We run shopping centres, stations and offices, and our own staff clean their hard floors. We want a battery robot that sweeps and vacuums them by itself; our workshop will maintain it.

1. Quantity: 400 a year. A middle-priced machine; cheap repairs matter more to us than the lowest purchase price.
2. Clean a lane at least 650 mm wide in one pass, along walls too, at 1 m/s.
3. Carry at least 4 litres of coarse litter (bottle tops, screws, crumpled paper) and 15 litres of dust. Air returned to the room passes a class H13 filter.
4. Work 8 hours on a charge at a mean draw of 360 W. Our stations and hand-plugged chargers are 24 V and give up to 30 A. It must dock by itself and be full in 6 hours.
5. Pass through 800 mm passages, turn round in a 1,200 mm aisle and climb 6 degree ramps.
6. To suit our lifts and parking bays: at most 1,000 mm long, 1,200 mm high and 160 kg.
7. It works among the public. It must notice people, shelves and stairs going down. If it touches someone it must stop, pushing with less than 100 N. A standing person must be able to reach an emergency stop.
8. With a flat battery, one person must be able to push it away and tip its front over a door sill.
9. Cleaners empty it and change bag and brushes without tools. The battery must come out without taking the machine apart.
10. Dusty indoor air up to 40 °C. It should not drown conversation.
11. The maker is a sheet-metal shop. There is no money for large steel moulds, and its deburring drum takes pieces up to 300 mm long.

## Design

**What passages and ramps allow**

The machine comes to 132 kg, or 140 kg with an estimated 8 kg of dirt. On 6 degrees, with 2% rolling resistance, it needs 140 × 9.81 × (0.1045 + 0.02) = 171 N. That is 8.5 N m on each of two 200 mm wheels. The working roller adds about 0.6 N m.

For the 800 mm passage I keep everything, bristles included, within about 715 mm.

| Choice | Taken | Alternative | Why it loses |
|---|---|---|---|
| Traction | two driven rear wheels, front castor | one driven, steered front wheel | uphill the front carries about 186 N and would have to pull 171 N: grip of 0.92 on a dusty floor |
| Lane width | 460 mm roller, two side brushes | 650 mm roller | its bearing and belt end needs 32 mm, which stays dirty along a wall |
| Litter | thrown into a tray; only dust goes to the bag | everything through the hose | bottle tops and paper would have to pass a 37 mm bore |
| Deck lift | two parallel links | one 126 mm arm | 35 mm of lift would tilt the deck 16 degrees |
| Covers | 3 mm formed ABS | 1.5 mm folded steel | 3.7 times the weight per area, and no double curves |

The 186 N rests on an estimated centre of mass, 102 mm ahead of the axle and 379 mm high.

**Wheels that pull, hold and let go**

Each hub motor gives 9 N m continuously and 20 N m at peak. Its top speed of 690 degrees a second is 1.2 m/s. There is no gearbox or chain to service. A static wheel load of about 530 N, 37 mm outside the axle block, puts some 25 MPa into a 20 mm axle, before its cable bore is counted.

Two M8 set screws on a flat stop the axle turning. At 20 N m they bear at most 2.75 mm off centre, so each sees some 3.6 kN. This joint needs an endurance test.

Power-off brakes hold the machine. A lever behind the left door frees them through cables, without power. Two anti-tip castors stand 11 mm off the floor and touch at 7 degrees.

**Litter up, dust through**

The 150 W motor turns the 104 mm roller through a 14:36 toothed belt at 1,011 rpm, with 1.35 N m. Bristle tips run at 5.5 m/s; reaching the tray's inlet, 161 mm up, takes only 1.8 m/s. Side brushes have 2.7 N m, or 21 N at their tips.

A baffle closes the front of the chamber and swings open 70 degrees for larger litter. Flap, strip and lip need about 0.1 N m; the geared drive gives 2.8 N m.

Air leaves the tray through a screen, then passes a hose, a bag rated 18 litres and the H13 filter. The container has 7 mm ribbed walls, because a blocked hose lets the fan reach 25 kPa; how far warm HDPE bows under that is still to be calculated.

**A deck that follows its roller's wear**

A rope limits how far the deck hangs. Its eye screw sets brush pressure and lets the deck down 10 mm as the roller wears. A second rope, pulled by a self-locking actuator, lifts it 35 mm in 3 seconds. The deck weighs an estimated 16 kg, 157 N; the actuator pulls 500 N. Because ropes only pull, the deck can ride up over a bump.

**Seeing, touching, stopping**

Lidar, cameras and ultrasonic sensors look ahead and sideways. Near obstacles the robot slows to 0.2 m/s. Only mapped walls beside its lane don't slow it, as it would miss 1 m/s along them; people there do. Stopping from 0.2 m/s in 10 mm takes 280 N when full, or 14 N m a wheel. The bumper has 14 mm of travel, its switches open after about 1 mm, and its two springs push with 31 to 68 N. That leaves 3 mm, or 15 ms, for the electronics to react. On a 6 degree descent torque is held to 15 N m a wheel, which leaves 300 - 140 × 9.81 × (0.1045 - 0.02) = 184 N, and 0.2 m/s would take 15 mm. There the robot slows to 0.15 m/s, which stops in 140 × 0.15² / (2 × 184) = 8.6 mm.

Cliff sensors sit 86 mm ahead of the castor's contact, enough up to about 0.55 m/s at the same braking. Above that the front depth camera, tilted 30 degrees down, must see the stairs first. Should that one camera fail, the machine falls, so near mapped stairs it keeps to 0.4 m/s, which stops in 40 mm. Each rear wheel also needs a cliff sensor ahead of it: the front ones sit 50 mm off the middle and the wheels 201 mm, so at a shallow angle a wheel would go over first. Deck, tray and belt guard hide the floor there, and the controller's 27 sockets are taken, so place, bracket and lead have to be worked out.

The stop button opens a contactor that feeds every motor driver. The computers stay on.

**Eight hours in one box**

The budget is fan 130, roller 70, side brushes 30, traction 60 and electronics 70 W: 360 W. A 24 V, 120 Ah battery holds 2,880 Wh, exactly 8 hours. With motors and electronics all at their ratings, about 1,050 W, it lasts 2.7 hours.

The battery sits low between the wheels. Leads pass the base plate and bulkhead in grommets. Those to the lid run along its hinge, where opening only twists them. The hose has about 360 mm of free length to take up the deck's movement.

**What a sheet-metal shop can make 400 times**

| Pieces | Material | Process | What it asks of the shape |
|---|---|---|---|
| Frame, deck, doors, brackets | S235 steel, 1.5, 2.5 and 4 mm | laser, folding; welding where joined | inside bends of one thickness; touched edges over 300 mm are brushed by hand |
| Eleven large covers | ABS, 3 mm | vacuum forming, trimming | each draws off one tool, so the dark rear is three pieces |
| Latch pockets, switch box, bumper plate | ABS | injection moulding | small tools only |
| Tray, dust container | HDPE, 3 and 7 mm | rotomoulding | openings routed afterwards |
| Axle blocks; housings, hubs | aluminium | milling; turning | bores from bar |
| Roller spindles | steel | turning | bearing seats |
| Dock plate; contacts | acetal; copper | routing; milling | bars set in pockets |
| Seals; gaskets | rubber; foam | laser; die cutting | flat outlines |
| Hatch hinges, dish spacers, lid grip | PA12 | powder printing | oblique faces without tools |

Motors, castors, actuator, battery, sensors, fan, filter, brushes and latches are bought.

**Built from below, opened from the sides**

Wheels, castor and bumper slide go on the welded base. The deck is built on a bench and hung on its links. Brush drives, doors, tower, battery, container and electronics follow, then the covers.

Behind the left door the tray slides out; one knob frees the deck cover, and the roller follows. Each side brush has a knob; with the brush off, a hand reaches two more behind its motor, which set its height where screws would need a key. The bag lies under the lid and a cover with four knobs. For the battery, two screws and four snap pegs release the rear cover and four bolts the gate; with its leads undone, it then slides out on runners.

**Verdicts**

| Need | Verdict |
|---|---|
| 400 a year, middle price | processes suit it; not costed, and the safety-rated scanner will weigh on it; cheap repairs not shown: touchscreen, lamps and sonars are glued in, and parts and hours need pricing |
| 650 mm lane | to be tested: tilted brushes span 715 mm; in their slots they are set 3 mm lower than drawn, as at 650 mm their tips would be about 1.5 mm off the floor |
| 1 m/s | met in the open, 690 / 360 × π × 0.2 = 1.2 m/s, save near mapped stairs; to be tested along walls: mapped ones leave it that speed, people beside the lane slow it to 0.2 m/s, and the clearance to them has to be tested |
| 4 and 15 litres | tray met, about 4.8; bag missed as drawn: rated 18, it is given room for (260 × 126 - 68 × 60) × 265 mm³ = 7.6 litres. The container, 19.8 litres inside before filter and inlet, must grow, or the bag be reshaped to fill it; then its usable fill is to be tested |
| H13 | filter met; leakage past its gasket to be tested |
| 8 h at 360 W | not shown when new: 2,880 / 360 = 8.0 h leaves nothing for the way to the dock or lifting the deck, so usable charge is to be tested; missed as the battery ages: 8 hours at 80% capacity needs at least 120 / 0.8 = 150 Ah, whose room and weight must be worked out |
| Docking, full in 6 h | contacts rated 30 A: 4 h plus taper, or 5 h plus taper with 150 Ah, as the electronics sleep on the dock; awake, their 70 W would take 3 A and make it 5.6 h; taper and docking to be tested |
| 800 mm passage | met, 715 mm |
| 1,200 mm aisle | met, about 1,000 mm if it turns off centre |
| 6 degree ramp | short ramps met, 9.1 N m against the 15 allowed on slopes; long ones missed while sweeping, 9.1 N m against 9 continuous, and 8.5 with the deck up is close: they need a stronger motor, or a time limit from its heating |
| Length, height, mass | met: 870 mm over brushes and handle (limit 1,000), 1,070 mm over the stop button (1,200), 132 kg (160) |
| People, shelves, stairs | missed at stairs met at a shallow angle, until the rear wheels have cliff sensors; the rest to be tested, especially braking on dust |
| Touch below 100 N | to be tested at 0.2 m/s on the level and 0.15 m/s on descents; missed at the sides and rear, which have no bumper, and if it hits something unseen at full speed. Sides, rear and handle need safety edges, their yield to be worked out at 0.2 m/s; full speed needs a safety-rated scanner that sees past the stopping distance, at a price |
| Emergency stop | met, at 1,070 mm |
| Dead machine | to be tested: brakes release by hand, and the controller lifts the deck before the battery is flat, as the roller would drag; after a pressed stop or a sudden fault it may still be down, so it needs a way to be raised by hand; tipping takes about 600 N on the pedal when full (140 × 9.81 × 102/232), most of an adult's weight, and the anti-tip castors stop the front castor's lift at about 55 mm. Pulling the handle back with 100 N, 0.68 m above the pedal, leaves about 310 N for the foot |
| Tool-free care, battery | emptying and bag met; brushes come off by hand, and knobs set the side brushes' height, but resetting the roller's after wear needs a key, so missed there until the baffle lip's screws, and the eye screw with its lock nut, can be turned by hand; how a hand gets to them, under the deck and behind the leads, has to be worked out; battery met, 26 kg, better carried by two |
| 40 °C | to be tested, above all the driver board if both side brushes hold rated torque for long; against dust that bare board needs a cover or coating |
| Noise | lined fan hood; to be tested |

A trade-off I accept: two magnets hold the switch window across one diagonal only. Open until changed: the four motor plugs on the driver board are alike, so leads are marked, but a swap would drive the wrong motor; they need different keys. The docking plate's screws bear on acetal and may relax; they need metal sleeves. The touchscreen needs an elastic adhesive, as glass and ABS expand differently. One lead passes close to the lidar bracket's edge and is tied back; that edge needs a guard.

The model below doesn't have the rear wheels' cliff sensors, the safety edges, the safety-rated scanner, the 150 Ah battery, room for 15 litres of dust, stronger wheel motors or a time limit for long ramps, a way to raise the deck by hand, a cover or coating for the driver board, different keys for its motor plugs, metal sleeves in the docking plate, a guard on the lidar bracket's edge, or lip and eye screws that turn by hand. All of them hold up its release.

design.py (build123d, millimetres) builds the pieces and their assembly, and ends with product, the parts list, where each made piece names the folder of its shop programs. Its other words: bodies: what moves as one, the first standing still; joins: how the copies of a body hold; joints: a tree, each at 0 in the pose drawn; stops: copies that meet at the end of a range; loops: pins that close a linkage; couples: gears, screws, belts and cables; followers: pushed along until they touch; rolls: how it runs on the floor; springs: their two ends; cables: drawn only; order: each copy with the way it comes from, and how far; show: about six seconds of the product at work; along: threaded on before the wire is fixed; bends: pressed aside as the other moves; yearly: how many are made in a year; spec: the ratings, loads, sizes and flows of such a product; drives: what moves each axis. Part 1 of 6:

FILE: design.py
"""Autonomous floor sweeper, 855 x 600 x 1050. It faces -y; +x is its left side.
Covers and frame plates are laid out in the robot's frame or in the plane of their seam, all other pieces about their own axes."""
import math
from bisect import bisect
from functools import cache
from itertools import accumulate

from build123d import *


# ---------------------------------------------------------------- outer body
WALL = 3                                # formed ABS covers
EDGE_R = 5                              # their outside edges
DRAFT = 1.5
GAP = 1                                 # seam between two covers
HEIGHT = 1050
BODY_Z, BODY_HALF, TAPER = 262, 292, 2.3            # lower edge of the body, its half width there, lean of the flanks
SEAM_Y, SEAM_LEAN = -203, 13                        # seam between front shell and side panels
FRONT_EDGE_R, FLANGE_LEFT = 7, 1.2
SHOULDER_Z, SHOULDER_Y, SLOPE = 1017, 100, 14       # top of the body; it falls ahead of SHOULDER_Y
REAR_Y, CORNER_Y, CORNER_X = 372, 348, 14           # rear face, start and width of its corner bevels
BASE_Z, BASE_HALF, BASE_REAR = 257, 298, 380
NOSE_R, CHEEK_R = 750, 108                          # plan of the front shell
NOSE = [(250, 339), (350, 312), (450, 285), (550, 259), (650, 234), (700, 223), (725, 220), (750, 224), (772, 238), (790, 255),
        (802, 261), (820, 263), (860, 266), (900, 266), (935, 260), (1000, 246)]    # height, and reach of the front shell there
SLOT_TOP, SLOT_FLOOR, SLOT_FALL = 899, 821, 8       # lidar slot; floor height under the lidar, and its fall to the front
SLOT_END, SLOT_BACK, SLOT_HALF = -85, -149, 252
LIDAR_Y, LIDAR_D, LIDAR_H, LIDAR_FOOT = -203, 102, 72, 17
HATCH_HALF, HATCH_LOW, HATCH_TOP, HATCH_CUT, HATCH_R = 260, 313, 688, 42, 30
HATCH_Y, HATCH_LEAN = -277, 17.2                    # the plane of the hatch's side edges, at the body's lower edge
SCOOP_HALF, SCOOP_LOW, SCOOP_TOP, SCOOP_DEPTH, SCOOP_R = 204, 346, 660, 17, 25      # dished middle of the hatch
GRIP_HALF, GRIP_HIGH, GRIP_LOW, GRIP_DEPTH, GRIP_WALL, GRIP_LEAN = 38, 24, 17, 22, 45, 15       # floor of the finger recess across the hatch's lower edge
DIMPLE_X, DIMPLE_Z, DIMPLE_YAW, DIMPLE_DEPTH = 214, 745, 27, 13         # range sensors
DEPTH_EYE_Z, DEPTH_EYE = 755, (104, 36)
COLOUR_EYE_Z, COLOUR_EYE_DEPTH = 720, 8
DISH_RIM = [(312, 924, 0), (-8, 885, 45), (-123, 315, 45), (312, 315, 0)]       # y, z, corner radius
DISH_FLOOR = [(300, 872, 0), (28, 837, 15), (-60, 364, 15), (300, 364, 0)]
DISH_END, DISH_YAW = 310, 3.2                       # the dish runs out here, and deepens to the front
DISH_BLEND = [(0.86, 0.14), (0.99, 0.04), (1.12, 0)]    # its rim is rounded: shares of the way from floor to rim, and of the depth
FLANK_EDGE = [(CORNER_Y, 725, 0), (201, 683, 32), (86, BODY_Z, 0)]              # seam between silver and dark
BEVEL_W, BEVEL_DEPTH = 14, 4
POD_Y, POD_Z, POD_OUT, POD_TILT = 56, 948, 11, 24   # side camera
LAMP_Y, LAMP_Z, LAMP, LENS_PLAY = 202, 962, (122, 25), 0.3
PORT_Y, PORT_Z, PORT = 244, 404, (144, 114)         # window over the load switch
SONAR_D, SONAR_PITCH = 18, 23
FLANK_SONAR, BUMPER_SONAR = (48, 291), (131, 220)
SIDE_SCREWS, FLANK_SCREW, DISH_SCREW = [(321, 974), (321, 750), (-163, 293)], (100, 277), (218, 665)      # y, z
REAR_SCREW, TOP_SCREW, DOCK_SCREW = (238, 716), (203, 1029), 80                                            # x, z
REAR_SEAM_Z, STEP_TOP, STEP_LOW, REAR_LOW, REAR_HALF = 727, 366, 340, 88, 227
WEDGE_HALF, WEDGE_TOP, WEDGE_KNEE, WEDGE_LOW, WEDGE_DEPTH = 134, 841, 815, 755, 33      # rear camera recess
BADGE_Z, BADGE_D = 867, 40
HANDLE_X, HANDLE_Z, HANDLE_Y, HANDLE_D, HANDLE_R, HANDLE_WALL, HANDLE_COLLAR = 205, 991, 430, 25, 50, 2, 6
DOCK_Z, DOCK = 670, (140, 74)
PEDAL_Z, PEDAL_SLOT, PEDAL_HOLE = 309, (132, 16), 48
LID_HALF, LID_NOSE, LID_BOW, LID_CHEEK, LID_REAR, LID_CREASE, LID_SLOPE, LID_GAP = 253, -243, 650, 113, 206, 20, 13.5, 2
NOTCH_HALF, NOTCH_Z, NOTCH_R = 56, 963, 10          # finger notch in the lid
TOP_FRONT, TOP_REAR, TOP_CORNER = 217, 358.7, (16, 21)
SCREEN_Y, SCREEN, SCREEN_BEZEL = -100, (240, 160), 11
LID_PAD = (120, -346)                               # under the lid's front edge
STOP_Y, BUTTON_X, BUTTON_Y = 105, 137, 178
BUMPER_Y, BUMPER_NOSE, BUMPER_BOW, BUMPER_CHEEK = -219, -415, 500, 120
BUMPER_TOP, BUMPER_HALF = BASE_Z + GAP, BASE_HALF - 3.5         # it slides over the base plate and inside the doors
BUMPER_KNEE, BUMPER_FALL = -302, 9                  # its top falls to the front from here
BUMPER_EDGE = [(305, 86), (168, 86), (84, 38)]      # half of its lower edge: x, z
STRIP_H, STRIP_T, STRIP_GROOVE = 11, 7, 1           # switch strip along that edge
STRIP_CLIP, STRIP_CLIP_AT, CLIP_T = 5, 10, 0.6      # bright clips near its ends, so many degrees round the cheeks
PANEL_CLIP, PANEL_CLIP_Y = 19, -3                   # rubbing clip on a side panel's lower edge, over the door
MOUTH = [(196, 199, 8), (139, 127, 30)]             # half of the recess in the bumper: x, z, corner radius
MOUTH_Y, MOUTH_DEPTH = -372, 14
VISOR = [(146, 191, 7), (113, 139, 9)]              # plate in that recess
VISOR_SCREW = (119, 170)
DOOR_FRONT, DOOR_REAR, DOOR_LOW, DOOR_KNEE = -217, 159, 41, -165
SKIRT_KNEE, SKIRT_RISE, SKIRT_CORNER = 250, 310, (25, 30)
LATCH_Z, LATCH_FRONT, LATCH_REAR, LATCH_H, LATCH_DEPTH = 197, 84, 251, 44, 15

# ---------------------------------------------------------------- frame
PLATE, SHEET, THIN = 4, 2.5, 1.5        # steel; every bend has an inside radius of one thickness
EDGE_BREAK, TUMBLER = 0.3, 300          # cut edges that a hand meets are tumbled, or on longer pieces brushed to this break
FILM = 0.1                              # paint or glue
MOULDED = 3                             # wall of the moulded pieces
ROOT_R = MOULDED / 2                    # their inside corners; the outside of such a corner has one wall more
CLEAR = {3: 3.4, 4: 4.5, 5: 5.5, 6: 6.6, 8: 9}
PIN_HOLE = {6: 5.1, 8: 6.1}             # drilled for a shoulder screw, which a nut draws onto its shoulder
# M3, M4 and the Hall switches' thread are tapped in the 4 mm plate; larger screws, and those in thinner sheet, have a nut. Where that is no lock nut, the screw has threadlocker
BED = BASE_Z - WALL                     # top of the base plate
BED_LOW, BED_HALF, BED_FRONT, BED_REAR = BED - PLATE, 272, -281, 346
CRADLE_HALF, CRADLE_LOW, CRADLE_FRONT, CRADLE_REAR = 170, 124, 74, 314
BATTERY, BATTERY_Y, MAT, MAT_FIT = (320, 200, 300), 179, 8, 6      # foam mat, free and as the gate squeezes it
RUNNER, RUNNER_X = (28, CRADLE_REAR - CRADLE_FRONT - 4, 6), 108     # the battery slides on two of them
BATTERY_LOW = CRADLE_LOW + PLATE + RUNNER[2]
BATTERY_TOP, BATTERY_FRONT, BATTERY_REAR = BATTERY_LOW + BATTERY[2], BATTERY_Y - BATTERY[1] / 2, BATTERY_Y + BATTERY[1] / 2
STRAP_Y, STRAP_W, STRAP_X = 150, 50, 188
BATTERY_WAY = (172, 650)                # opening in the rear wall, through which it slides out: half width, top
GATE_X, GATE_Z, GATE_LIP = 190, (276, 318), 302         # bolts of the gate across that opening; top of the flange that presses on the battery
TOWER_IN = 33                           # from the flank to the tower's side plate
BULKHEAD_Y, BACK_Y, FOOT, SHELF_Z, SHELF_REAR = -45, 344, 30, 660, 208
GROMMET, SMALL_GROMMET = (40, 46), (12, 18)     # bore, hole
BULKHEAD_WAYS = {"power": (200, 410), "right": (-212, 330), "upper left": (197, 720), "upper right": (-197, 720)}
BED_WAY, WHEEL_WAY, FRONT_WAY, RELEASE_WAY = (128, -168), (212, 296), (-45, -152), (232, 172)
POSTS, PEGS = [(195, 765), (150, 940)], [(215, 385), (115, 675)]    # bonded behind the upper and the lower rear panel; the pegs beside the docking plate take the dock's push
STAND_HALF, STAND_FRONT, STAND_REAR = 45, 296, 367
PEDAL_W, PEDAL_T, PEDAL_FRONT, PEDAL_OUT, PEDAL_PIN, PEDAL_FINGER = 104, 8, 285, 40, (22, 335), 20
# ---------------------------------------------------------------- wheels and side brushes
WHEEL_X, WHEEL_Y, WHEEL_D, WHEEL_W, AXLE_D, AXLE_FLAT = 201, 168, 200, 54, 20, 8.5
AXLE_BLOCK, AXLE_X, AXLE_DROP = (46, 60, 50), 141, WHEEL_D / 2 - CRADLE_LOW
AXLE_BOLTS, AXLE_THREAD, AXLE_SCREW_X = [(u * 10, v * 21) for u in (1, -1) for v in (1, -1)], 22, 12
CASTOR_Y, CASTOR_D, CASTOR_TRAIL, CASTOR_H, CASTOR_BOLTS = -312, 75, 24, 105, (35, 24)
BOX_HALF, BOX_FRONT, BOX_REAR, BOX_TONGUE, BOX_NOSE = 94, -388, -266, (50, -236), 12
RIB = [(-232, 138), (-125, 176), (-62, 212), (-32, 236)]        # its walls run back under the base plate, past cross member and bulkhead
CLIFF = (50, -374)                      # sensors that look down ahead of the castor
TIP_X, TIP_Y, TIP_D, TIP_W, TIP_H, TIP_BOLTS = 55, 260, 80, 30, 113, (30, 40)      # anti-tip castors; they touch at 7 degrees, one more than the rated ramp
RELEASE_AT, RELEASE_PIVOT, RELEASE_SCREWS, RELEASE_SWING = (250, 110), 20, 28, 60   # lever that frees both brakes by hand, behind the left door
BOWDEN_R, BOWDEN_X = 50, 18             # bends of its cables, and their way between the anti-tip castors
BRUSH_X, BRUSH_Y, BRUSH_Z, BRUSH_PITCH, BRUSH_ROLL = 228, -301, 55, 5, 2
BRUSH_D, BRUSH_TOP_D, BRUSH_H = 262, 64, 42.8     # a 250 mm brush as the floor spreads it, not hanging free
HUB_D, HUB_H, HUB_SPIGOT, HUB_DEEP, HUB_PIN = 52, 12, 22, 16, 18
HUB_GROOVE = (-12, 2.5, 19)             # z, width and floor for the O-ring 19 x 2, which holds a brush until its knob is in
BRUSH_HOLE = 4.3                        # close holes for a brush motor's screws
BRUSH_FOOT, BRUSH_WEB, BRUSH_SPAN = 15.5, 190, (-279, -235)     # bracket: its foot over the brush, its web from the middle, its top from front to rear
BRUSH_BOLTS, BRUSH_SET = (180, 218), (12, 8)            # heights of its bolts; its slots let a brush down as it wears, or up
GEARMOTORS = {"brush": (42, 50, 117, 20, 25, 35, 4), "baffle": (42, 45, 105, 24, 25, 35, 4), "roller": (57, 12, 95, 24, 25, 44, 4)}  # across, head, length, shaft, pilot, bolt circle, thread
SHAFT_D, SHAFT_FLAT = 8, 3
# ---------------------------------------------------------------- bumper slide
# Near anything that the sensors see, save mapped walls, the robot slows to 0.2 m/s, from which it stops in 10 mm, and on descents to 0.15 m/s; the switches open after 1 mm.
BUMPER_TRAVEL, CARRIER_Y, CARRIER_Z, CARRIER_SCREW = 14, -384, (158, 196), (60, -319)
GUIDE, GUIDE_AXIS, GUIDE_BOLTS = (70, 42, 28), 15, (25, 15.25)      # housed ball bush SC12LUU
ROD_D, ROD_L, ROD_X, ROD_Z = 12, 100, BOX_HALF - PLATE - GUIDE_AXIS, 180
ROD_FRONT = CARRIER_Y + SHEET
SPRING_D, SPRING_WIRE, SPRING_COILS, SPRING_FREE, SPRING_FIT = 16, 1.2, 5, 42, ROD_L - GUIDE[0]     # each presses with 16 N, and 34 N at the end
LIMIT_SWITCH, LIMIT_HOLES, LIMIT_Z = (27.8, 15.9, 10.3), [(-11.1, 5.15), (11.1, -5.15)], 218        # V3 microswitch
PLUNGER, PLUNGER_IN = (6.3, 10.75), 1.8     # the stop bar holds it in, so that a knock and a broken lead both open the circuit
CROSS_Y, CROSS_TOP, CROSS_FOOT = BUMPER_Y + BUMPER_TRAVEL, 308, (100, 34)       # cross member: it carries the castor's load to the tower
# ---------------------------------------------------------------- brush deck
ROLLER_Y, ROLLER_D, ROLLER_L, CORE_D = -72, 104, 460, 50
ROLLER_Z = ROLLER_D / 2
DECK_HALF, DECK_LOW, DECK_TOP, DECK_REAR = 234, 20, 213, 72
DECK_OUT, DECK_FRONT = DECK_HALF + PLATE, -172
HOOD_KNEE, HOOD_SLOPE, LUG_HALF, LUG_SPAN = (-134, 87), 45, 70, (18, 128)       # the hood rises to the tray's inlet; the lift bracket lies on this stretch of it
TRAY_FRONT, TRAY_REAR, TRAY_LOW, TRAY_TOP, TRAY_WALL, TRAY_SCREEN = -17, 60, DECK_LOW + SHEET, 202, 3, (300, 44)
TRAY_INLET, TRAY_OUT, TRAY_R, TRAY_KEY = (161, 197), 45, 8, 20      # 4.9 litres lie under the inlet; the large radius along one edge lets it in one way only
TRAY_GRIP = (22, 70, 135, 14, 9)        # finger hollows in its outer end: from the deck, from and to what height, radius, depth
TRAY_Y = (TRAY_FRONT + TRAY_REAR) / 2
TRAY_PLAY, SCREEN_PAD, SCREEN_RIM = 0.5, 6, 2           # the rim of the screen squeezes its foam gasket by a third
TUNNEL_TOP = TRAY_TOP + SCREEN_PAD + SHEET
SCREEN_GASKET = ((TRAY_SCREEN[0] + 10, TRAY_SCREEN[1] + 10), 8), ((TRAY_SCREEN[0] - 4, TRAY_SCREEN[1] - 4), 4)     # outside and opening: size, radius
BEARING, BEARING_PRESS, BEARING_PLAY = (12, 28, 8), 0.01, 0.03      # 6001-2RS: pressed on the spindle; it slides into the housing, with retaining compound
HOUSING_D, HOUSING_L, HOUSING_FLANGE, HOUSING_RIM, HOUSING_PCD = 38, 28, 60, 4, 49
SPINDLE_HEAD, SPINDLE_NOSE, SOCKET_END, PULLEY_X = 26, (16, 14), 197, 245       # the nose is a cone that finds the roller: across its tip, length
COVER_PINS, COVER_KNOB = [(-116, 122), (-28, 122)], (ROLLER_Y, 125)
BAFFLE_Y, BAFFLE_Z, BAFFLE_SHAFT, BAFFLE_SEAT, BAFFLE_LOW, BAFFLE_SWING = -140, 60, 10, 4, 26, 70
LIP_LOW, LIP_HALF, LIP_SCREW_Z, LIP_PITCH, SEAL_PITCH, RUBBER = 5, 155, 33, 110, 160, 2      # the lip swings between the side brushes
CORNER_SEAL, CORNER_STUDS = (140, DECK_HALF - 1), [(x, 28) for x in (160, 213)]     # fixed flaps close the front from there to the deck's sides
SEAL_LOW, SIDE_RUBBER, SIDE_SEAL_SCREWS = 3, 3, [(ROLLER_Y + u * 40, 30) for u in (1, -1)]
BELTS = {"roller": (5, 75, 14, 36), "baffle": (5, 45, 14, 28)}           # HTD pitch, teeth of the belt, the motor's pulley and the driven one
BELT_LEAN, BELT_SLACK = {"roller": 13, "baffle": 0}, 2  # a motor stands so far ahead of upright, and slides so far each way
BELT_W, PULLEY_FACE, PULLEY_RIM = 9, 11, 1.2            # pulleys without hubs: the set screw lies under the teeth
PULLEY_MID = PULLEY_RIM + PULLEY_FACE / 2
FLAT_DEPTH, FLAT_W = 1, 10              # under a pulley's set screw
GUARD, GUARD_DEPTH, GUARD_POSTS = [(-146, 20.5), (-25, 20.5), (-25, 203), (-166, 203), (-166, 48.5)], 22, [(-146, 172), (-48, 130)]     # inside of the belt guard: y, z
TRAY_HALL, BAFFLE_HALL, BAFFLE_STOPS = (TRAY_Y, 150), (-151, 31), {0: 19, BAFFLE_SWING: 21}     # the stops lie so far down the shut and the open baffle
LINK_Y, LINK_RUN, LINK_Z, LIFT, LINK_H = -250, 125, (150, 215), 35, 24
LUG_Y, LINK_OUT = LINK_Y + LINK_RUN, LUG_HALF + 1.5 + PLATE
LINK_L, LINK_DIP = math.hypot(LINK_RUN, LIFT / 2), math.degrees(math.atan2(LIFT / 2, LINK_RUN))
PIVOT_D, BUSHES = 8, {8: (5.5, 15), 10: (7, 18)}        # flanged bushes: length, flange
SHEAVE_R, ACTUATOR_X, ACTUATOR_Z, ACTUATOR_OUT, HOIST_Y, LIMIT_ROPE = 15, 235, 294, 185, -91, (-35, -112)
EYE_MID, EYE_R = 18, 18                 # an eye bolt's ring: its middle over the collar, its outside
WEAR = 10                               # the limiting rope's eye screw sets the roller's pressure, and lets the deck down so far as it wears
DOWEL_HOLE = 4.98                       # reamed; a 5 mm dowel is pressed in
HOSE_D, SPIGOT_L, INLET_LOW, INLET_TOP = 40, 30, 630, 880
INLET_LEAD = (0.7, 2.5)                 # depth and length of the lead-in on the inlet tube, for the container's O-ring and the elbow
ELBOW_R, SPOUT_L, COLLAR_Y = 25, 62, 38 # the bag is filled near its top; spout's end and collar, from the inlet tube
CUFF_D, CUFF_L, CUFF_ON = 46, 40, 25    # ends of the hose, and how far they are pushed on
# ---------------------------------------------------------------- dust container and fan
BIN_HALF, BIN_FRONT, BIN_REAR, BIN_TOP, BIN_WALL, BIN_R = 175, -32, 196, 950, 7, 10        # the wall bears the full 25 kPa
BIN_Y = (BIN_FRONT + BIN_REAR) / 2
BIN_MOUTH, BIN_OUTLET, BIN_COVER, BIN_KNOBS, BIN_BOLTS = (280, 170), (200, 110), 5, (154, 62), (125, 60)
BIN_RIB, RING_SEAT = 8, (45, 4)         # depth of the ribs; counterbore for the O-ring 40 x 3, which it squeezes by 17%
FOAM, FOAM_FIT, PAD, PAD_FIT = 4.5, 3, 3, 2             # foam gaskets, free and as nuts or spacers squeeze them
HEPA, FAN_Z, RAIL_X = (240, 140, 30), 740, 134
FAN_D, FAN_L, FAN_PCD, FAN_HOOD, FAN_BORE, LINING = 72, 85, 88, (112, 106, 100), 44, 8
FAN_PLATE, FAN_MOUNT, FAN_R, SPACER_HOLE = (2 * RAIL_X + 22, 134), (90, 90), 8, 8.5
BIN_GASKET, GASKET_R, GASKET_HOLE, MOUTH_R = (2 * BIN_HALF - 16, BIN_REAR - BIN_FRONT - 16), 12, 14, 20
RIVET_NUT = (9, 13, 18)                 # body, head, length
MAT_SIZE, LINING_SIZE, PAD_R = (BATTERY[0] - 20, 40), (FAN_HOOD[2] - 4, 76), 4
# ---------------------------------------------------------------- hinges
LID_PIVOT, CHEEK_X, LID_SWING = (236, 1033), 180, 56.6
STRUT_FOOT, STRUT_ARM, STRUT_AT, STRUT_X, STRUT_L, STRUT_TUBE = (226, 847), 52, 243, 194.6, 185, 106
HATCH_PIVOT, EAR_X, HATCH_SWING = (-198, 716), 75, 77.5
BARREL_AF, BARREL_L, BARREL_AT, STUD_NECK = 12, 20, 1.1, 7      # torque hinges, 1 N m each against the hatch's 1.2 N m; the stud has a square neck
DOOR_PIVOT, DOOR_SWING, HINGE_Z, HINGE_L = (293, -199), 104, 175, 120
LATCH_PIVOT, LATCH_HOOK, LATCH_SWING, LATCH_SCREWS = (290, 231), 127, 60, (18, 40)
DOOR_TOP = BED + THIN
# ---------------------------------------------------------------- electrics on the bulkhead
UNITS = {"Vision computer": (-95, 602, 170, 110, 55, 9), "Motion controller": (120, 615, 200, 90, 30, 27), "Traction driver": (-130, 490, 150, 90, 35, 6),
         "Roller driver": (168, 500, 80, 60, 25, 4), "Converter": (-150, 395, 80, 55, 30, 4), "Fuse block": (-42, 395, 90, 40, 30, 5), "Contactor": (55, 395, 56, 56, 50, 5),
         "Relay": (125, 400, 44, 30, 30, 5), "Minus bar": (-42, 355, 90, 24, 20, 8), "Main fuse": (-45, 320, 70, 28, 25, 3), "Control fuses": (44, 328, 56, 28, 25, 3),
         "Inertial unit": (-135, 320, 44, 40, 20, 1)}    # x, z, width, height, depth, sockets
BOARD, BOARD_R, BOARD_AT, BOARD_T, BOARD_HOLES, BOARD_LIFT = (130, 90), 3, (35, 495), 1.6, [(x, y) for x in (-60, 0, 60) for y in (-40, 40)], 10
BOARD_PORTS = {"supply": (-42, -35), "left brush": (-20, -37), "right brush": (13, -37), "baffle": (29, -37), "actuator": (45, -37),
               "left lamp": (40, 37), "right lamp": (18, 37), "link": (-32, 37), "encoder": (-14, 37)}
SUPPLY_PINS = {"drives": (-2.75, -2.1), "minus": (2.75, -2.1), "control": (2.75, 2.1)}      # Mini-Fit Jr, two rows of two


# ================================================================ helpers
UP = (Align.CENTER, Align.CENTER, Align.MIN)
DOWN = (Align.CENTER, Align.CENTER, Align.MAX)
SIDES = (1, -1)                         # left, right
FAR = 1200


def sin(a):
    return math.sin(math.radians(a))


def cos(a):
    return math.cos(math.radians(a))


def tan(a):
    return math.tan(math.radians(a))


def front(y=0):
    """Sketch plane seen from the front: x, z; it extrudes forward."""
    return Plane.XZ.offset(-y)


def side(x=0):
    """Sketch plane seen from the left: y, z; it extrudes to the left."""
    return Plane.YZ.offset(x)


def level(z=0):
    return Plane.XY.offset(z)


def facing(at, way, across=None):
    """A place whose z points the given way."""
    return Location(Plane(origin=at, z_dir=way, x_dir=across))


def outline(corners):
    """A face through corners (u, v) or (u, v, radius)."""
    face = Face(Wire.make_polygon([c[:2] for c in corners]))
    for c in corners:
        if len(c) > 2 and c[2]:
            face = face.fillet_2d(c[2], [min(face.vertices(), key=lambda v: math.dist((v.X, v.Y), c[:2]))])
    return face if face.normal_at().Z > 0 else -face


def both(half):
    """The corners of one half, and their mirror images."""
    return [*half, *((-c[0], *c[1:]) for c in reversed(half))]


def shifted(points, by):
    """An open line of points, moved to its left."""
    ways = [(Vector(*b[:2]) - Vector(*a[:2])).normalized() for a, b in zip(points, points[1:])]
    lefts = [Vector(-w.Y, w.X) for w in ways]
    moves = [lefts[0], *((a + b) / (1 + a.dot(b)) for a, b in zip(lefts, lefts[1:])), lefts[-1]]
    return [(p[0] + m.X * by, p[1] + m.Y * by, *p[2:]) for p, m in zip(points, moves)]


def prism(plane, face, depth, mode=Mode.ADD):
    """Extrudes a face, or the outline through corners, from a plane."""
    face = outline(face) if isinstance(face, list) else face
    return extrude(plane.location * face, amount=depth, dir=plane.z_dir, mode=mode)


def slot(length, width):
    x, r = (length - width) / 2, width / 2
    return Face(Wire([edge for u in SIDES for edge in (Edge.make_line((-u * x, -u * r), (u * x, -u * r)), Edge.make_three_point_arc((u * x, -u * r), (u * (x + r), 0), (u * x, u * r)))]))


def pane(width, height, radius=0, at=(0, 0)):
    return outline([(at[0] + u * width / 2, at[1] + v * height / 2, radius) for u, v in ((1, 1), (-1, 1), (-1, -1), (1, -1))])


def disc(d, at=(0, 0)):
    return Pos(*at) * Face(Wire.make_circle(d / 2))


def block(xs, ys, zs, mode=Mode.ADD):
    with Locations((sum(xs) / 2, sum(ys) / 2, sum(zs) / 2)):
        return Box(abs(xs[1] - xs[0]), abs(ys[1] - ys[0]), abs(zs[1] - zs[0]), mode=mode)


def rod(d, z0, z1, at=Location(), mode=Mode.ADD):
    with Locations(at * Pos(0, 0, min(z0, z1))):
        return Cylinder(d / 2, abs(z1 - z0), align=UP, mode=mode)


def holes(places, d, depth, above=1):
    """Holes down the z of each place."""
    with Locations(*[p * Pos(0, 0, above) for p in places]):
        Cylinder(d / 2, depth + above, align=DOWN, mode=Mode.SUBTRACT)


def turned(profile, mode=Mode.ADD):
    """Revolves corners (radius, z) about z."""
    return revolve(Plane.XZ.location * outline(profile), Axis.Z, mode=mode)


def flared(*faces):
    """A solid ruled between faces."""
    return Solid.make_loft([f.outer_wire() for f in faces], ruled=True)


def grown(solid, by):
    return solid.offset_3d([], by) if by else solid


def creases(part, where, least=25):
    """The edges at which two faces meet at an angle, among those whose middle passes the test."""
    faces = {}
    for face in part.faces():
        for edge in face.edges():
            faces.setdefault(edge, []).append(face)
    return [e for e, f in faces.items() if len(f) == 2 and where(e @ 0.5) and f[0].normal_at(e @ 0.5).get_angle(f[1].normal_at(e @ 0.5)) > least]


def half(z):
    return BODY_HALF - (z - BODY_Z) * tan(TAPER)


def seam(z):
    return SEAM_Y + (z - BODY_Z) * tan(SEAM_LEAN)


def shoulder(y):
    return SHOULDER_Z - max(SHOULDER_Y - y, 0) * tan(SLOPE)


def slot_floor(y):
    return SLOT_FLOOR + (y - LIDAR_Y) * tan(SLOT_FALL)


def dish(y):
    """Depth of the dish's floor under the flank."""
    return max(DISH_END - y, 0) * tan(DISH_YAW)


def nose(z):
    """Reach of the front shell at a height, on a smooth curve through NOSE."""
    rates = [(b[1] - a[1]) / (b[0] - a[0]) for a, b in zip(NOSE, NOSE[1:])]
    slopes = [rates[0], *(2 * p * q / (p + q) if p * q > 0 else 0 for p, q in zip(rates, rates[1:])), rates[-1]]
    k = min(max(bisect([row[0] for row in NOSE], z) - 1, 0), len(rates) - 1)
    (z0, a), (z1, b) = NOSE[k:k + 2]
    t, h = (z - z0) / (z1 - z0), z1 - z0
    return (1 + 2 * t) * (1 - t) ** 2 * a + t * (1 - t) ** 2 * h * slopes[k] + t * t * (3 - 2 * t) * b + t * t * (t - 1) * h * slopes[k + 1]


def bowed(apex, width, bow, cheek, back, inset=0, draft=0, rear_r=0):
    """Plan with a bowed front, round cheeks and straight sides."""
    bow, cheek, width, apex = bow - inset, cheek - inset, width - inset, apex + inset
    turn = math.degrees(math.asin((width - cheek) / (bow - cheek)))
    cx, cy = width - cheek, apex + bow - (bow - cheek) * cos(turn)
    a, b, c = [(cx + cheek * sin(t), cy - cheek * cos(t)) for t in (turn, (turn + 90) / 2, 90 - draft)]
    d = (c[0] + (back - c[1]) * tan(draft), back)
    other = lambda p: (-p[0], p[1])
    face = Face(Wire([Edge.make_three_point_arc(other(a), (0, apex), a), Edge.make_three_point_arc(a, b, c), Edge.make_line(c, d), Edge.make_line(d, other(d)),
                      Edge.make_line(other(d), other(c)), Edge.make_three_point_arc(other(c), other(b), other(a))]))
    return face.fillet_2d(rear_r, face.vertices().sort_by(Axis.Y)[-2:]) if rear_r else face


def front_rib(z, inset=0):
    """Points round the left half of the front shell at a height, from its middle back past the seam."""
    width = half(z) - (nose(z) + seam(z) - 133) * tan(DRAFT)
    turn = math.degrees(math.asin((width - CHEEK_R) / (NOSE_R - CHEEK_R)))
    cx, cy = width - CHEEK_R, NOSE_R - nose(z) - (NOSE_R - CHEEK_R) * cos(turn)
    rib = [(NOSE_R * sin(t), NOSE_R * (1 - cos(t)) - nose(z), t) for t in (turn * k / 5 for k in range(5))]
    rib += [(cx + CHEEK_R * sin(t), cy - CHEEK_R * cos(t), t) for t in (turn + (90 - DRAFT - turn) * k / 6 for k in range(7))]
    x, y, t = rib[-1]
    rib += [(x + run * tan(DRAFT), y + run, t) for run in (30, 70, 130)]
    ball = [(inset * cos(a), nose(z + inset * sin(a)) - nose(z), inset * sin(a) * tan(TAPER)) for a in range(-60, 61, 4)]
    moved = [max(reach - ahead * cos(t) + aside * sin(t) for reach, ahead, aside in ball) for x, y, t in rib]
    return [(x - m * sin(t), y + m * cos(t), z) for (x, y, t), m in zip(rib, moved)]


def front_y(x, z):
    """Where the front shell lies at x and z."""
    rib = front_rib(z)
    k = bisect([p[0] for p in rib], abs(x)) - 1
    return rib[k][1] + (rib[k + 1][1] - rib[k][1]) * (abs(x) - rib[k][0]) / (rib[k + 1][0] - rib[k][0])


def flank(s):
    """The plane of a flank: x runs to the rear on the left and to the front on the right, y up from the lower edge, z outward."""
    return Plane(origin=(s * BODY_HALF, 0, BODY_Z), x_dir=(0, s, 0), z_dir=(s * cos(TAPER), 0, sin(TAPER)))


def up(z):
    """A height, measured up the flank."""
    return (z - BODY_Z) / cos(TAPER)


def on_flank(y, z, out=0, s=1):
    return Pos(s * y, up(z), out)


def on_dish(y, z, s=1):
    return on_flank(y, z, -dish(y), s) * Rot(0, -s * DISH_YAW, 0)


def on_pod(s=1):
    return on_flank(POD_Y, POD_Z, POD_OUT, s) * Rot(POD_TILT, 0, 0)


def on_bumper(x, z, inset=0):
    turn = math.degrees(math.asin(x / (BUMPER_BOW - inset)))
    return facing((x, BUMPER_NOSE + BUMPER_BOW - (BUMPER_BOW - inset) * cos(turn), z), (sin(turn), -cos(turn), 0), (cos(turn), sin(turn), 0))


def on_dimple(s):
    """The floor of a range sensor's dimple."""
    return facing((s * DIMPLE_X, front_y(DIMPLE_X, DIMPLE_Z), DIMPLE_Z), (s * sin(DIMPLE_YAW), -cos(DIMPLE_YAW), 0), (cos(DIMPLE_YAW), s * sin(DIMPLE_YAW), 0)) * Pos(0, 0, -DIMPLE_DEPTH)


SEAM = Plane(origin=(0, SEAM_Y, BODY_Z), x_dir=(1, 0, 0), z_dir=(0, -cos(SEAM_LEAN), sin(SEAM_LEAN)))
HATCH_BACK = Plane(origin=(0, HATCH_Y, BODY_Z), x_dir=(1, 0, 0), z_dir=(0, -cos(HATCH_LEAN), sin(HATCH_LEAN)))
GRIP = Plane(origin=(0, -nose(HATCH_LOW), HATCH_LOW), x_dir=(1, 0, 0), z_dir=(0, -cos(GRIP_LEAN), sin(GRIP_LEAN))).offset(-GRIP_DEPTH)
COLOUR_EYE = Plane(origin=(0, COLOUR_EYE_DEPTH - nose(COLOUR_EYE_Z), COLOUR_EYE_Z), x_dir=(1, 0, 0), z_dir=(0, -1, 0))
SLOT = Plane(origin=(0, LIDAR_Y, SLOT_FLOOR), x_dir=(1, 0, 0), z_dir=(0, -sin(SLOT_FALL), cos(SLOT_FALL)))
BROW = Plane(origin=(0, SHOULDER_Y, SHOULDER_Z), x_dir=(1, 0, 0), z_dir=(0, -sin(SLOPE), cos(SLOPE)))
LID_FACE = Plane(origin=(0, SCREEN_Y, HEIGHT - (LID_CREASE - SCREEN_Y) * tan(LID_SLOPE)), x_dir=(1, 0, 0), z_dir=(0, -sin(LID_SLOPE), cos(LID_SLOPE)))
WEDGE_TILT = math.degrees(math.atan2(WEDGE_DEPTH, WEDGE_TOP - WEDGE_KNEE))
REAR_EYE = Plane(origin=(0, REAR_Y - WEDGE_DEPTH / 2, (WEDGE_TOP + WEDGE_KNEE) / 2), x_dir=(1, 0, 0), z_dir=(0, cos(WEDGE_TILT), -sin(WEDGE_TILT)))


# ================================================================ places
LEFT, RIGHT, AHEAD, BEHIND, ABOVE, BELOW = (1, 0, 0), (-1, 0, 0), (0, -1, 0), (0, 1, 0), (0, 0, 1), (0, 0, -1)
HERE = [Location()]
QUAD = [(1, 1), (-1, 1), (-1, -1), (1, -1)]


def outward(s, x, y, z):
    """A place on either side whose z points outward and whose y points up."""
    return facing((s * x, y, z), (s, 0, 0), (0, s, 0))


def ring(at, pcd, count, start=45):
    return [at * Rot(0, 0, start + k * 360 / count) * Pos(pcd / 2, 0, 0) for k in range(count)]


def lifted(places, by):
    return [p * Pos(0, 0, by) for p in places]


def under(places, by=0):
    """The same places, seen from the other side."""
    return [p * Pos(0, 0, -by) * Rot(180, 0, 0) for p in places]


def polar(centre, r, angle):
    return centre[0] + r * cos(angle), centre[1] + r * sin(angle)


def tower(z):
    """Half width inside the tower's side plates."""
    return half(z) - (TOWER_IN + SHEET) / cos(TAPER)


def on_brush(s):
    return Pos(s * BRUSH_X, BRUSH_Y, BRUSH_Z) * Rot(BRUSH_PITCH, s * BRUSH_ROLL, 0)


def on_bulkhead(x, z):
    return facing((x, BULKHEAD_Y, z), AHEAD, LEFT)


def on_back(x, y, z):
    return facing((x, y, z), BEHIND, RIGHT)


def pitch_r(pitch, teeth):
    return pitch * teeth / (2 * math.pi)


def centres(belt):
    """The distance between its pulleys at which a belt is taut."""
    pitch, teeth, small, large = BELTS[belt]
    r1, r2 = pitch_r(pitch, small), pitch_r(pitch, large)
    rest = pitch * teeth - math.pi * (r1 + r2)
    return (rest + math.sqrt(rest ** 2 - 8 * (r2 - r1) ** 2)) / 4


def tooth_angle(belt, motor):
    """Where a tooth of the belt lies on a pulley, from the line of their centres."""
    pitch, _, small, large = BELTS[belt]
    spread = math.degrees(math.asin((pitch_r(pitch, large) - pitch_r(pitch, small)) / centres(belt)))
    return (90 - spread + 360 * (centres(belt) * cos(spread) / pitch - 0.5) / small) % (360 / small) if motor else 90 - spread + 180 / large


def on_axle(which, x, motor=False):
    """On the axis of the roller or the baffle, or of its motor, on the right; x of the place points up along the belt."""
    y, z = (ROLLER_Y, ROLLER_Z) if which == "roller" else (BAFFLE_Y, BAFFLE_Z)
    return facing((-x, y, z), RIGHT, ABOVE) * Rot(0, 0, -BELT_LEAN[which]) * Pos(centres(which) * motor, 0, 0)


def on_motor_shaft(which, x):
    return on_axle(which, x, True) * Rot(0, 0, tooth_angle(which, True))


def on_hood(x, y):
    """The seat of an eye bolt on the lift bracket, whose ring lies at x and y."""
    seat = PLATE + NUT_H[6]
    return RAMP.location * Pos(x, (y - HOOD_KNEE[0] + (seat + EYE_MID) * sin(HOOD_SLOPE)) / cos(HOOD_SLOPE), seat)


def on_bumper_top(x, y, inset=0):
    return Pos(x, y, BUMPER_TOP - (BUMPER_KNEE - y) * tan(BUMPER_FALL) - inset / cos(BUMPER_FALL)) * Rot(BUMPER_FALL, 0, 0)


def on_cheek(s):
    """Under the bumper's switch strip, where its clip sits."""
    x = BUMPER_HALF - BUMPER_CHEEK
    y = BUMPER_NOSE + BUMPER_BOW - math.sqrt((BUMPER_BOW - BUMPER_CHEEK) ** 2 - x ** 2)
    return Pos(s * x, y, 0) * Rot(0, 0, -s * STRIP_CLIP_AT) * outward(s, BUMPER_CHEEK, 0, BUMPER_EDGE[0][1])


def baffle_stop(angle):
    """A 5 mm pin behind the shut baffle, or over the open one."""
    return polar(polar((BAFFLE_Y, BAFFLE_Z), BAFFLE_STOPS[angle], 270 - angle), BAFFLE_SEAT + (THIN + 2.5 if angle else -2.5), 180 - angle)


def on_link(z):
    return Pos(0, LINK_Y, z) * Rot(-LINK_DIP, 0, 0)


RAMP = Plane(origin=(0, *HOOD_KNEE), x_dir=LEFT, z_dir=(0, -sin(HOOD_SLOPE), cos(HOOD_SLOPE)))
TUNNEL_FRONT = HOOD_KNEE[0] + (TUNNEL_TOP - HOOD_KNEE[1] + SHEET / cos(HOOD_SLOPE)) / tan(HOOD_SLOPE)
STRUT_TOP = polar(LID_PIVOT, STRUT_ARM, STRUT_AT)
STRUT_SHUT = math.dist(STRUT_FOOT, STRUT_TOP)
STRUT = facing((STRUT_X, *STRUT_FOOT), (0, STRUT_TOP[0] - STRUT_FOOT[0], STRUT_TOP[1] - STRUT_FOOT[1]), LEFT)
HOUSINGS = [outward(-1, DECK_OUT, ROLLER_Y, ROLLER_Z), outward(1, DECK_OUT + PLATE, ROLLER_Y, ROLLER_Z)]
BEARING_SEATS = [[at * Pos(0, 0, z) for z in (HOUSING_RIM - HOUSING_L, HOUSING_RIM - BEARING[2])] for at in HOUSINGS]
BOARD_PLACE = on_bulkhead(*BOARD_AT) * Pos(0, 0, BOARD_LIFT)
PORT_FLOOR = -57                        # floor of the switch box, under the flank
PORT_LEDGE, PORT_RIB = 17, 2.2          # reach and wall of the two corners that carry the window's magnets
PORT_EAR, PORT_SCREW = 18, (12, 33)     # its ears and their screws, from the window's edge and middle
SWITCH, CHARGER = on_flank(PORT_Y - 22, PORT_Z - 2, PORT_FLOOR), on_flank(PORT_Y + 42, PORT_Z - 6, PORT_FLOOR)
PANE = on_dish(PORT_Y, PORT_Z)
FAN = on_back(0, BIN_REAR + PAD_FIT + PLATE, FAN_Z)
CONTACTS = {"Power contact": ((124, 16), [(0, 25), (0, -25)], 40), "Pilot contact": ((48, 11), [(29, 0), (-29, 0)], 12)}   # size, places, half pitch of the screws
DOCK_PLACE, DOCK_T, DOCK_POCKET, CONTACT_T, CONTACT_THREAD = on_back(0, REAR_Y, DOCK_Z), 12, 7, 12, 9.5
# A charging lead's ring is screwed to its bar through a copper sleeve, so that no plastic lies in the joint
TERMINAL_SLEEVE, RING_T, RING_L = (10, 5.3, 8), 1, 16
TERMINALS = [DOCK_PLACE * Pos(*p, -DOCK_POCKET) * Rot(180, 0, 0) * Rot(0, 0, turn) for p, turn in zip(CONTACTS["Power contact"][1], (130, 90))]
DEPTH_CAMERA, CAMERA_BACK, CAMERA_TILT = (90, 25, 25), (-190, 768), 30      # tilted, it sees the floor from 250 ahead of the bumper
CAMERA = facing((0, *CAMERA_BACK), (0, -cos(CAMERA_TILT), -sin(CAMERA_TILT)), LEFT)
REAR_CAMERA = REAR_EYE.location * Pos(0, 0, -WALL - 2 - DEPTH_CAMERA[2])
LATCH_FLOOR = BASE_HALF - LATCH_DEPTH
CLIP = facing((DECK_OUT, TRAY_FRONT - 2.5, 168), LEFT, ABOVE)
LEFT_FLANK = flank(1).location
STOP = Pos(0, STOP_Y, HEIGHT + SHEET)
BUTTONS = [Pos(s * BUTTON_X, BUTTON_Y, HEIGHT - 4) for s in SIDES]
PULLEYS = [(on_motor_shaft("roller", PULLEY_X), SHAFT_D), (on_axle("roller", PULLEY_X) * Rot(0, 0, BELT_LEAN["roller"]), BEARING[0]), (on_motor_shaft("baffle", PULLEY_X), SHAFT_D), (on_axle("baffle", PULLEY_X), BAFFLE_SHAFT)]
SIDE_SEALS = [DECK_OUT + PLATE, DECK_OUT]       # the faces on which they lie: the deck cover's, the right side's
RODS = [on_back(s * ROD_X, ROD_FRONT, ROD_Z) for s in SIDES]
GUIDES = [outward(-s, PLATE - BOX_HALF, ROD_FRONT + ROD_L - GUIDE[0] / 2, ROD_Z) for s in SIDES]
LIMIT_SWITCHES = [facing((s * (BOX_HALF - PLATE - LIMIT_SWITCH[2] / 2), ROD_FRONT + ROD_L - PLUNGER[1] + PLUNGER_IN, LIMIT_Z), RIGHT, ABOVE) for s in SIDES]
RELEASE = Pos(*RELEASE_AT, BED_LOW)
TIP_CASTORS = [Pos(s * TIP_X, TIP_Y, CRADLE_LOW) for s in SIDES]
set_screw = lambda bore: facing((0, -bore / 2 - 4, PULLEY_MID), AHEAD)
TRAY_MAGNET, TRAY_SEAT = outward(-1, DECK_HALF - TRAY_PLAY, *TRAY_HALL), TRAY_WALL + 0.9       # on a rubber washer, which takes up the uneven inside of the wall
CUFFS = [Pos(0, TRAY_Y, TUNNEL_TOP + SPIGOT_L - CUFF_ON), facing((0, TRAY_Y, INLET_LOW + CUFF_ON), BELOW, LEFT)]
COVER_NUTS = [Pos(u * BIN_KNOBS[0], BIN_Y + v * BIN_KNOBS[1], BIN_TOP) for u, v in QUAD]
BIN_FEET = [Pos(u * BIN_BOLTS[0], BIN_Y - 10 + v * BIN_BOLTS[1], SHELF_Z + BIN_WALL) for u, v in QUAD]
PEDAL_PINS = [Pos(s * PEDAL_PIN[0], PEDAL_PIN[1], PEDAL_Z - PEDAL_T / 2) for s in SIDES]
BATTERY_POSTS = {"plus": (110, 62), "minus": (-110, 62), "dock plus": (30, 62), "dock minus": (0, 62), "charger plus": (58, 62), "charger minus": (82, 62), "pilot left": (-35, 62), "pilot right": (-60, 62)}
POST_H, FUSE_H, NUT_H = 14, 22, {4: 3.5, 5: 4.2, 6: 5}          # battery terminals, terminal fuse, weld nuts

PAIR = lambda name: (f"left {name}", f"right {name}")
flanks = lambda places: [flank(s).location * at for s in SIDES for at in places(s)]

# Every copy, by groups: piece, places, and the body that carries it (or one body for each place).
GROUPS = {
    # base
    "base plate": ("Base plate", HERE), "cradle": ("Battery cradle", HERE), "castor box": ("Castor box", HERE), "stand": ("Pedal stand", HERE),
    "door posts": ("Door post", [facing((s * 264, DOOR_PIVOT[1] + 3.5 + PLATE, HINGE_Z), AHEAD, LEFT) for s in SIDES]),
    "bed grommets": ("Large grommet", [Pos(s * BED_WAY[0], BED_WAY[1], BED_LOW) for s in SIDES]),
    "wheel grommets": ("Wheel lead grommet", [Pos(s * WHEEL_WAY[0], WHEEL_WAY[1], BED_LOW) for s in SIDES] + [Pos(*way, BED_LOW) for way in (FRONT_WAY, RELEASE_WAY)]),
    "axle blocks": ("Axle block", [Pos(s * AXLE_X, WHEEL_Y, CRADLE_LOW) * Rot(0, 0, 90 - 90 * s) for s in SIDES]),
    "axle bolts": ("Screw M8x20", [Pos(s * AXLE_X + x, WHEEL_Y + y, CRADLE_LOW + PLATE) for s in SIDES for x, y in AXLE_BOLTS]),
    "stators": ("Hub motor stator", [outward(s, WHEEL_X, WHEEL_Y, WHEEL_D / 2) for s in SIDES]),
    "rotors": ("Hub motor rotor", [outward(s, WHEEL_X, WHEEL_Y, WHEEL_D / 2) for s in SIDES], PAIR("wheel")),
    "tyres": ("Tyre", [outward(s, WHEEL_X, WHEEL_Y, WHEEL_D / 2) for s in SIDES], PAIR("wheel")),
    "axle set screws": ("Set screw M8x16", [facing((s * AXLE_X + u * AXLE_SCREW_X, WHEEL_Y, WHEEL_D / 2 - AXLE_FLAT - 16), BELOW) for s in SIDES for u in SIDES]),
    "castor plate": ("Castor plate", [Pos(0, CASTOR_Y, CASTOR_H)]), "castor fork": ("Castor fork", [Pos(0, CASTOR_Y, CASTOR_H)], "castor fork"),
    "castor wheels": ("Castor wheels", [outward(1, 0, CASTOR_Y + CASTOR_TRAIL, CASTOR_D / 2)], "castor wheels"),
    "castor bolts": ("Screw M6x16", [facing((u * CASTOR_BOLTS[0], CASTOR_Y + v * CASTOR_BOLTS[1], CASTOR_H - 3), BELOW) for u, v in QUAD]),
    "earth strap": ("Earthing strap", [Pos(-21, BOX_TONGUE[1], CASTOR_H)]),
    "earth screws": ("Screw M4x6", [facing((-21 + u * 12, BOX_TONGUE[1] - 18, CASTOR_H - 2), BELOW) for u in SIDES]),
    "cliff sensors": ("Cliff sensor", [facing((s * CLIFF[0], CLIFF[1], CASTOR_H), BELOW) for s in SIDES]),
    "tip brackets": ("Anti-tip bracket", TIP_CASTORS), "tip wheels": ("Anti-tip wheel", [p * outward(1, 0, 0, TIP_D / 2 - TIP_H) for p in TIP_CASTORS], PAIR("anti-tip wheel")),
    "tip bolts": ("Screw M6x12", under([p * Pos(u * TIP_BOLTS[0], v * TIP_BOLTS[1], 0) for p in TIP_CASTORS for u, v in QUAD], SHEET)),
    "release base": ("Brake release base", [RELEASE]), "release lever": ("Brake release lever", [RELEASE * Pos(0, 0, -RELEASE_PIVOT)], "brake release"),
    "release screws": ("Screw M4x8", under([RELEASE * Pos(0, v * RELEASE_SCREWS, 0) for v in SIDES], 3)),
    "pedal": ("Pedal", [Pos(0, 0, PEDAL_Z - PEDAL_T / 2)], "pedal"),
    "pedal pins": ("Shoulder screw 8x10", PEDAL_PINS), "pedal washers": ("Washer M8", lifted(PEDAL_PINS, PEDAL_T)), "pedal springs": ("Wave washer 8x14", lifted(PEDAL_PINS, PEDAL_T + 1.6)),
    # side brushes
    "left bracket": ("Brush bracket left", HERE), "right bracket": ("Brush bracket right", HERE),
    "hangers": ("Brush hanger", [Pos(s * (BRUSH_WEB - PLATE / 2), 0, 0) for s in SIDES]),
    "bracket screws": ("Deck knob", [outward(s, BRUSH_WEB + PLATE + 1.6, sum(BRUSH_SPAN) / 2, z) for s in SIDES for z in BRUSH_BOLTS]),
    "bracket washers": ("Washer M6", [outward(s, BRUSH_WEB + PLATE, sum(BRUSH_SPAN) / 2, z) for s in SIDES for z in BRUSH_BOLTS]),
    "brush motors": ("Brush motor", [on_brush(s) * Pos(0, 0, BRUSH_FOOT + PLATE) * Rot(180, 0, 0) for s in SIDES]),
    "brush shafts": ("Brush motor shaft", [on_brush(s) * Pos(0, 0, BRUSH_FOOT + PLATE) * Rot(180, 0, 0) for s in SIDES], PAIR("brush")),
    "brush motor screws": ("Screw M4x10", [at for s in SIDES for at in ring(on_brush(s) * Pos(0, 0, BRUSH_FOOT) * Rot(180, 0, 0), GEARMOTORS["brush"][5], 4)]),
    "hubs": ("Brush hub", [on_brush(s) for s in SIDES], PAIR("brush")),
    "hub rings": ("Hub O-ring", [on_brush(s) * Pos(0, 0, HUB_GROOVE[0] + HUB_GROOVE[1] / 2) for s in SIDES], PAIR("brush")),
    "hub pins": ("Dowel 5x16", [on_brush(s) * Pos(-HUB_PIN, 0, -8) for s in SIDES], PAIR("brush")),
    "hub set screws": ("Set screw M5x12", [on_brush(s) * facing((SHAFT_FLAT + 12, 0, HUB_H / 2), LEFT) for s in SIDES], PAIR("brush")),
    "brushes": ("Side brush", [on_brush(s) for s in SIDES], PAIR("brush")),
    "brush knobs": ("Brush knob", [on_brush(s) * Pos(0, 0, -HUB_DEEP - 3.2) * Rot(180, 0, 0) for s in SIDES], PAIR("brush")),
    # deck
    "deck left": ("Deck side left", HERE, "deck"), "deck right": ("Deck side right", HERE, "deck"), "hood": ("Roller hood", HERE, "deck"), "tunnel": ("Tray tunnel", HERE, "deck"),
    "lift bracket": ("Lift bracket", HERE, "deck"), "spigot": ("Hose spigot", [Pos(0, TRAY_Y, TUNNEL_TOP)], "deck"),
    "deck eyes": ("Rope eye", [on_hood(0, HOIST_Y), on_hood(*LIMIT_ROPE)], "deck"), "bed eye": ("Eye screw", [facing((*LIMIT_ROPE, BED_LOW - 10), BELOW, LEFT)]),
    "lower eye nut": ("Weld nut M6", [facing((*LIMIT_ROPE, BED_LOW), BELOW)]), "upper eye nut": ("Nut M6", [Pos(*LIMIT_ROPE, BED)]),
    "cuffs": ("Hose cuff", CUFFS, ("deck", "frame")), "hose clips": ("Hose clip", lifted(CUFFS, 8), ("deck", "frame")),
    "drive housing": ("Bearing housing", HOUSINGS[:1], "deck"), "idler housing": ("Bearing housing", HOUSINGS[1:], "deck"),
    "drive housing screws": ("Screw M4x8", ring(HOUSINGS[0] * Pos(0, 0, HOUSING_RIM), HOUSING_PCD, 3, 90), "deck"),
    "idler housing screws": ("Screw M4x8", ring(HOUSINGS[1] * Pos(0, 0, HOUSING_RIM), HOUSING_PCD, 3, 90), "deck"),
    "drive races": ("Bearing outer ring", BEARING_SEATS[0], "deck"), "drive rings": ("Bearing inner ring", BEARING_SEATS[0], "roller"),
    "idler races": ("Bearing outer ring", BEARING_SEATS[1], "deck"), "idler rings": ("Bearing inner ring", BEARING_SEATS[1], "idler"),
    "drive spindle": ("Drive spindle", HOUSINGS[:1], "roller"), "idler spindle": ("Idler spindle", HOUSINGS[1:], "idler"),
    **{f"{end} spacer": ("Bearing spacer", lifted(seats[:1], BEARING[2]), body) for end, body, seats in zip(("drive", "idler"), ("roller", "idler"), BEARING_SEATS)},
    "drive clip": ("Circlip", lifted(HOUSINGS[:1], HOUSING_RIM + 0.05), "roller"), "idler clip": ("Circlip", lifted(HOUSINGS[1:], HOUSING_RIM + 0.05), "idler"),
    "drive pin": ("Dowel 5x36", [Pos(-SOCKET_END - 6, ROLLER_Y, ROLLER_Z - 18)], "roller"),
    "roller": ("Roller brush", [outward(1, 0, ROLLER_Y, ROLLER_Z)], "roller"),
    "deck cover": ("Deck cover", HERE, "deck"), "cover pins": ("Dowel 5x10", [outward(1, DECK_HALF, *p) for p in COVER_PINS], "deck"),
    "cover knob": ("Deck knob", [outward(1, DECK_OUT + PLATE, *COVER_KNOB)], "deck"),
    "roller motor": ("Roller motor", [on_axle("roller", DECK_HALF, True) * Rot(0, 0, 45)], "deck"), "roller shaft": ("Roller motor shaft", [on_motor_shaft("roller", DECK_HALF) * Rot(0, 0, -90)], "roller motor"),
    "roller motor screws": ("Screw M4x10", ring(on_axle("roller", DECK_OUT, True), GEARMOTORS["roller"][5], 4, 0), "deck"),
    "small pulley": ("Pulley 5M 14", PULLEYS[0][:1], "roller motor"), "large pulley": ("Pulley 5M 36", PULLEYS[1][:1], "roller"),
    "roller belt": ("Roller belt", [on_axle("roller", PULLEY_X + PULLEY_MID)], "deck"),
    "baffle bushes": ("Bush 10", [outward(s, DECK_OUT, BAFFLE_Y, BAFFLE_Z) for s in SIDES], "deck"),
    "baffle shaft": ("Baffle shaft", [Pos(0, BAFFLE_Y, BAFFLE_Z)], "baffle"), "baffle": ("Baffle", HERE, "baffle"), "lip": ("Baffle lip", HERE, "baffle"),
    "lip strip": ("Clamp strip", [on_back(0, BAFFLE_Y - BAFFLE_SEAT + RUBBER, LIP_SCREW_Z)], "baffle"),
    "lip screws": ("Screw M4x8", [facing((k * LIP_PITCH, BAFFLE_Y - BAFFLE_SEAT - THIN, LIP_SCREW_Z), AHEAD) for k in (-1, 0, 1)], "baffle"),
    "baffle screws": ("Screw M4x10", [facing((k * 190, BAFFLE_Y - BAFFLE_SEAT - THIN, BAFFLE_Z), AHEAD) for k in (-1, 0, 1)], "baffle"),
    "baffle motor": ("Baffle motor", [on_axle("baffle", DECK_HALF, True) * Rot(0, 0, 45)], "deck"),
    "baffle motor shaft": ("Baffle motor shaft", [on_motor_shaft("baffle", DECK_HALF) * Rot(0, 0, -90)], "baffle motor"),
    "baffle motor screws": ("Screw M4x10", ring(on_axle("baffle", DECK_OUT, True), GEARMOTORS["baffle"][5], 4, 0), "deck"),
    "motor pulley": ("Pulley 5M 14", PULLEYS[2][:1], "baffle motor"), "baffle pulley": ("Pulley 5M 28", PULLEYS[3][:1], "baffle"),
    "baffle belt": ("Baffle belt", [on_axle("baffle", PULLEY_X + PULLEY_MID)], "deck"),
    "pulley screws": ("Set screw M4x5", [at * set_screw(bore) for at, bore in PULLEYS], ("roller motor", "roller", "baffle motor", "baffle")),
    "baffle stops": ("Dowel 5x12", [outward(-s, -DECK_OUT, *baffle_stop(angle)) for s in SIDES for angle in BAFFLE_STOPS], "deck"),
    "guard": ("Belt guard", HERE, "deck"), "guard posts": ("Standoff M4x22", [outward(-1, DECK_OUT, *p) for p in GUARD_POSTS], "deck"),
    "guard screws": ("Screw M4x8", [outward(-1, DECK_OUT + GUARD_DEPTH + THIN, *p) for p in GUARD_POSTS], "deck"),
    "halls": ("Hall switch", [outward(-1, DECK_OUT, *TRAY_HALL), outward(1, DECK_OUT, *BAFFLE_HALL)], "deck"),
    "seal": ("Rear seal", [on_back(0, TRAY_REAR + 1 + SHEET, LIP_SCREW_Z)], "deck"), "seal strip": ("Seal strip", [on_back(0, TRAY_REAR + 1 + SHEET + RUBBER, LIP_SCREW_Z)], "deck"),
    "seal studs": ("Weld stud", [on_back(k * SEAL_PITCH, TRAY_REAR + 1 + SHEET, LIP_SCREW_Z) for k in (-1, 0, 1)], "deck"),
    "seal nuts": ("Lock nut M4", [on_back(k * SEAL_PITCH, TRAY_REAR + 1 + SHEET + RUBBER + SHEET, LIP_SCREW_Z) for k in (-1, 0, 1)], "deck"),
    **{f"corner {name}": (piece, [on_back(s * sum(CORNER_SEAL) / 2, HOOD_KNEE[0] + SHEET + out, 0) for s in SIDES], "deck") for name, piece, out in (("seals", "Corner seal", 0), ("strips", "Corner strip", RUBBER))},
    **{f"corner {name}": (piece, [on_back(s * x, HOOD_KNEE[0] + SHEET + out, z) for s in SIDES for x, z in CORNER_STUDS], "deck")
       for name, piece, out in (("studs", "Weld stud", 0), ("nuts", "Lock nut M4", RUBBER + SHEET))},
    "side seals": ("Side seal", [side(SIDE_SEALS[0]).location, side(-SIDE_SEALS[1] - SIDE_RUBBER).location], "deck"),
    **{f"side seal {name}": (piece, [outward(s, x + SIDE_RUBBER + out, *p) for s, x in zip(SIDES, SIDE_SEALS) for p in SIDE_SEAL_SCREWS], "deck")
       for name, piece, out in (("washers", "Washer M4", 0), ("screws", "Screw M4x8", 0.8))},
    "screen gasket": ("Screen gasket", [Pos(0, TRAY_Y, TRAY_TOP)], "deck"),
    "tray": ("Waste tray", [Pos(0, TRAY_Y, TRAY_LOW)], "tray"), "mesh": ("Mesh screen", [Pos(0, TRAY_Y, TRAY_TOP)], "tray"),
    "magnet washer": ("Rubber washer", under([TRAY_MAGNET], TRAY_WALL), "tray"), "tray magnet": ("Ring magnet", under([TRAY_MAGNET], TRAY_SEAT), "tray"), "magnet screw": ("Countersunk screw M3x12", [TRAY_MAGNET], "tray"),
    "baffle magnet": ("Magnet 8x3", [facing((DECK_HALF - 8, BAFFLE_Y - BAFFLE_SEAT - THIN, BAFFLE_HALL[1]), AHEAD)], "baffle"),
    "tray clip": ("Tray clip", [CLIP], "deck"),
    "clip screws": ("Screw M3x6", [CLIP * Pos(u * 8, 8, 0.8) for u in SIDES], "deck"),
    # lift
    "links": ("Lift link", [on_link(LINK_Z[0]), on_link(LINK_Z[1]) * Rot(0, 180, 0)], ("lower link", "upper link")),
    "link bushes": ("Bush 8", [on_link(z) * outward(-s, PLATE - LINK_OUT, LINK_L, 0) for z in LINK_Z for s in SIDES], ("lower link",) * 2 + ("upper link",) * 2),
    "box bushes": ("Bush 8", [outward(s, BOX_HALF, LINK_Y, z) for z in LINK_Z for s in SIDES]),
    "frame pivots": ("Shoulder screw 8x20", [outward(s, LINK_OUT, LINK_Y, z) for z in LINK_Z for s in SIDES], ("lower link",) * 2 + ("upper link",) * 2),
    "deck pivots": ("Shoulder screw 8x10", [outward(s, LUG_HALF, LUG_Y, z - LIFT / 2) for z in LINK_Z for s in SIDES], "deck"),
    "actuator bracket": ("Actuator bracket", HERE), "actuator screws": ("Screw M4x8", [Pos(x, HOIST_Y - 30, BED + PLATE) for x in (30, 125, 225)]),
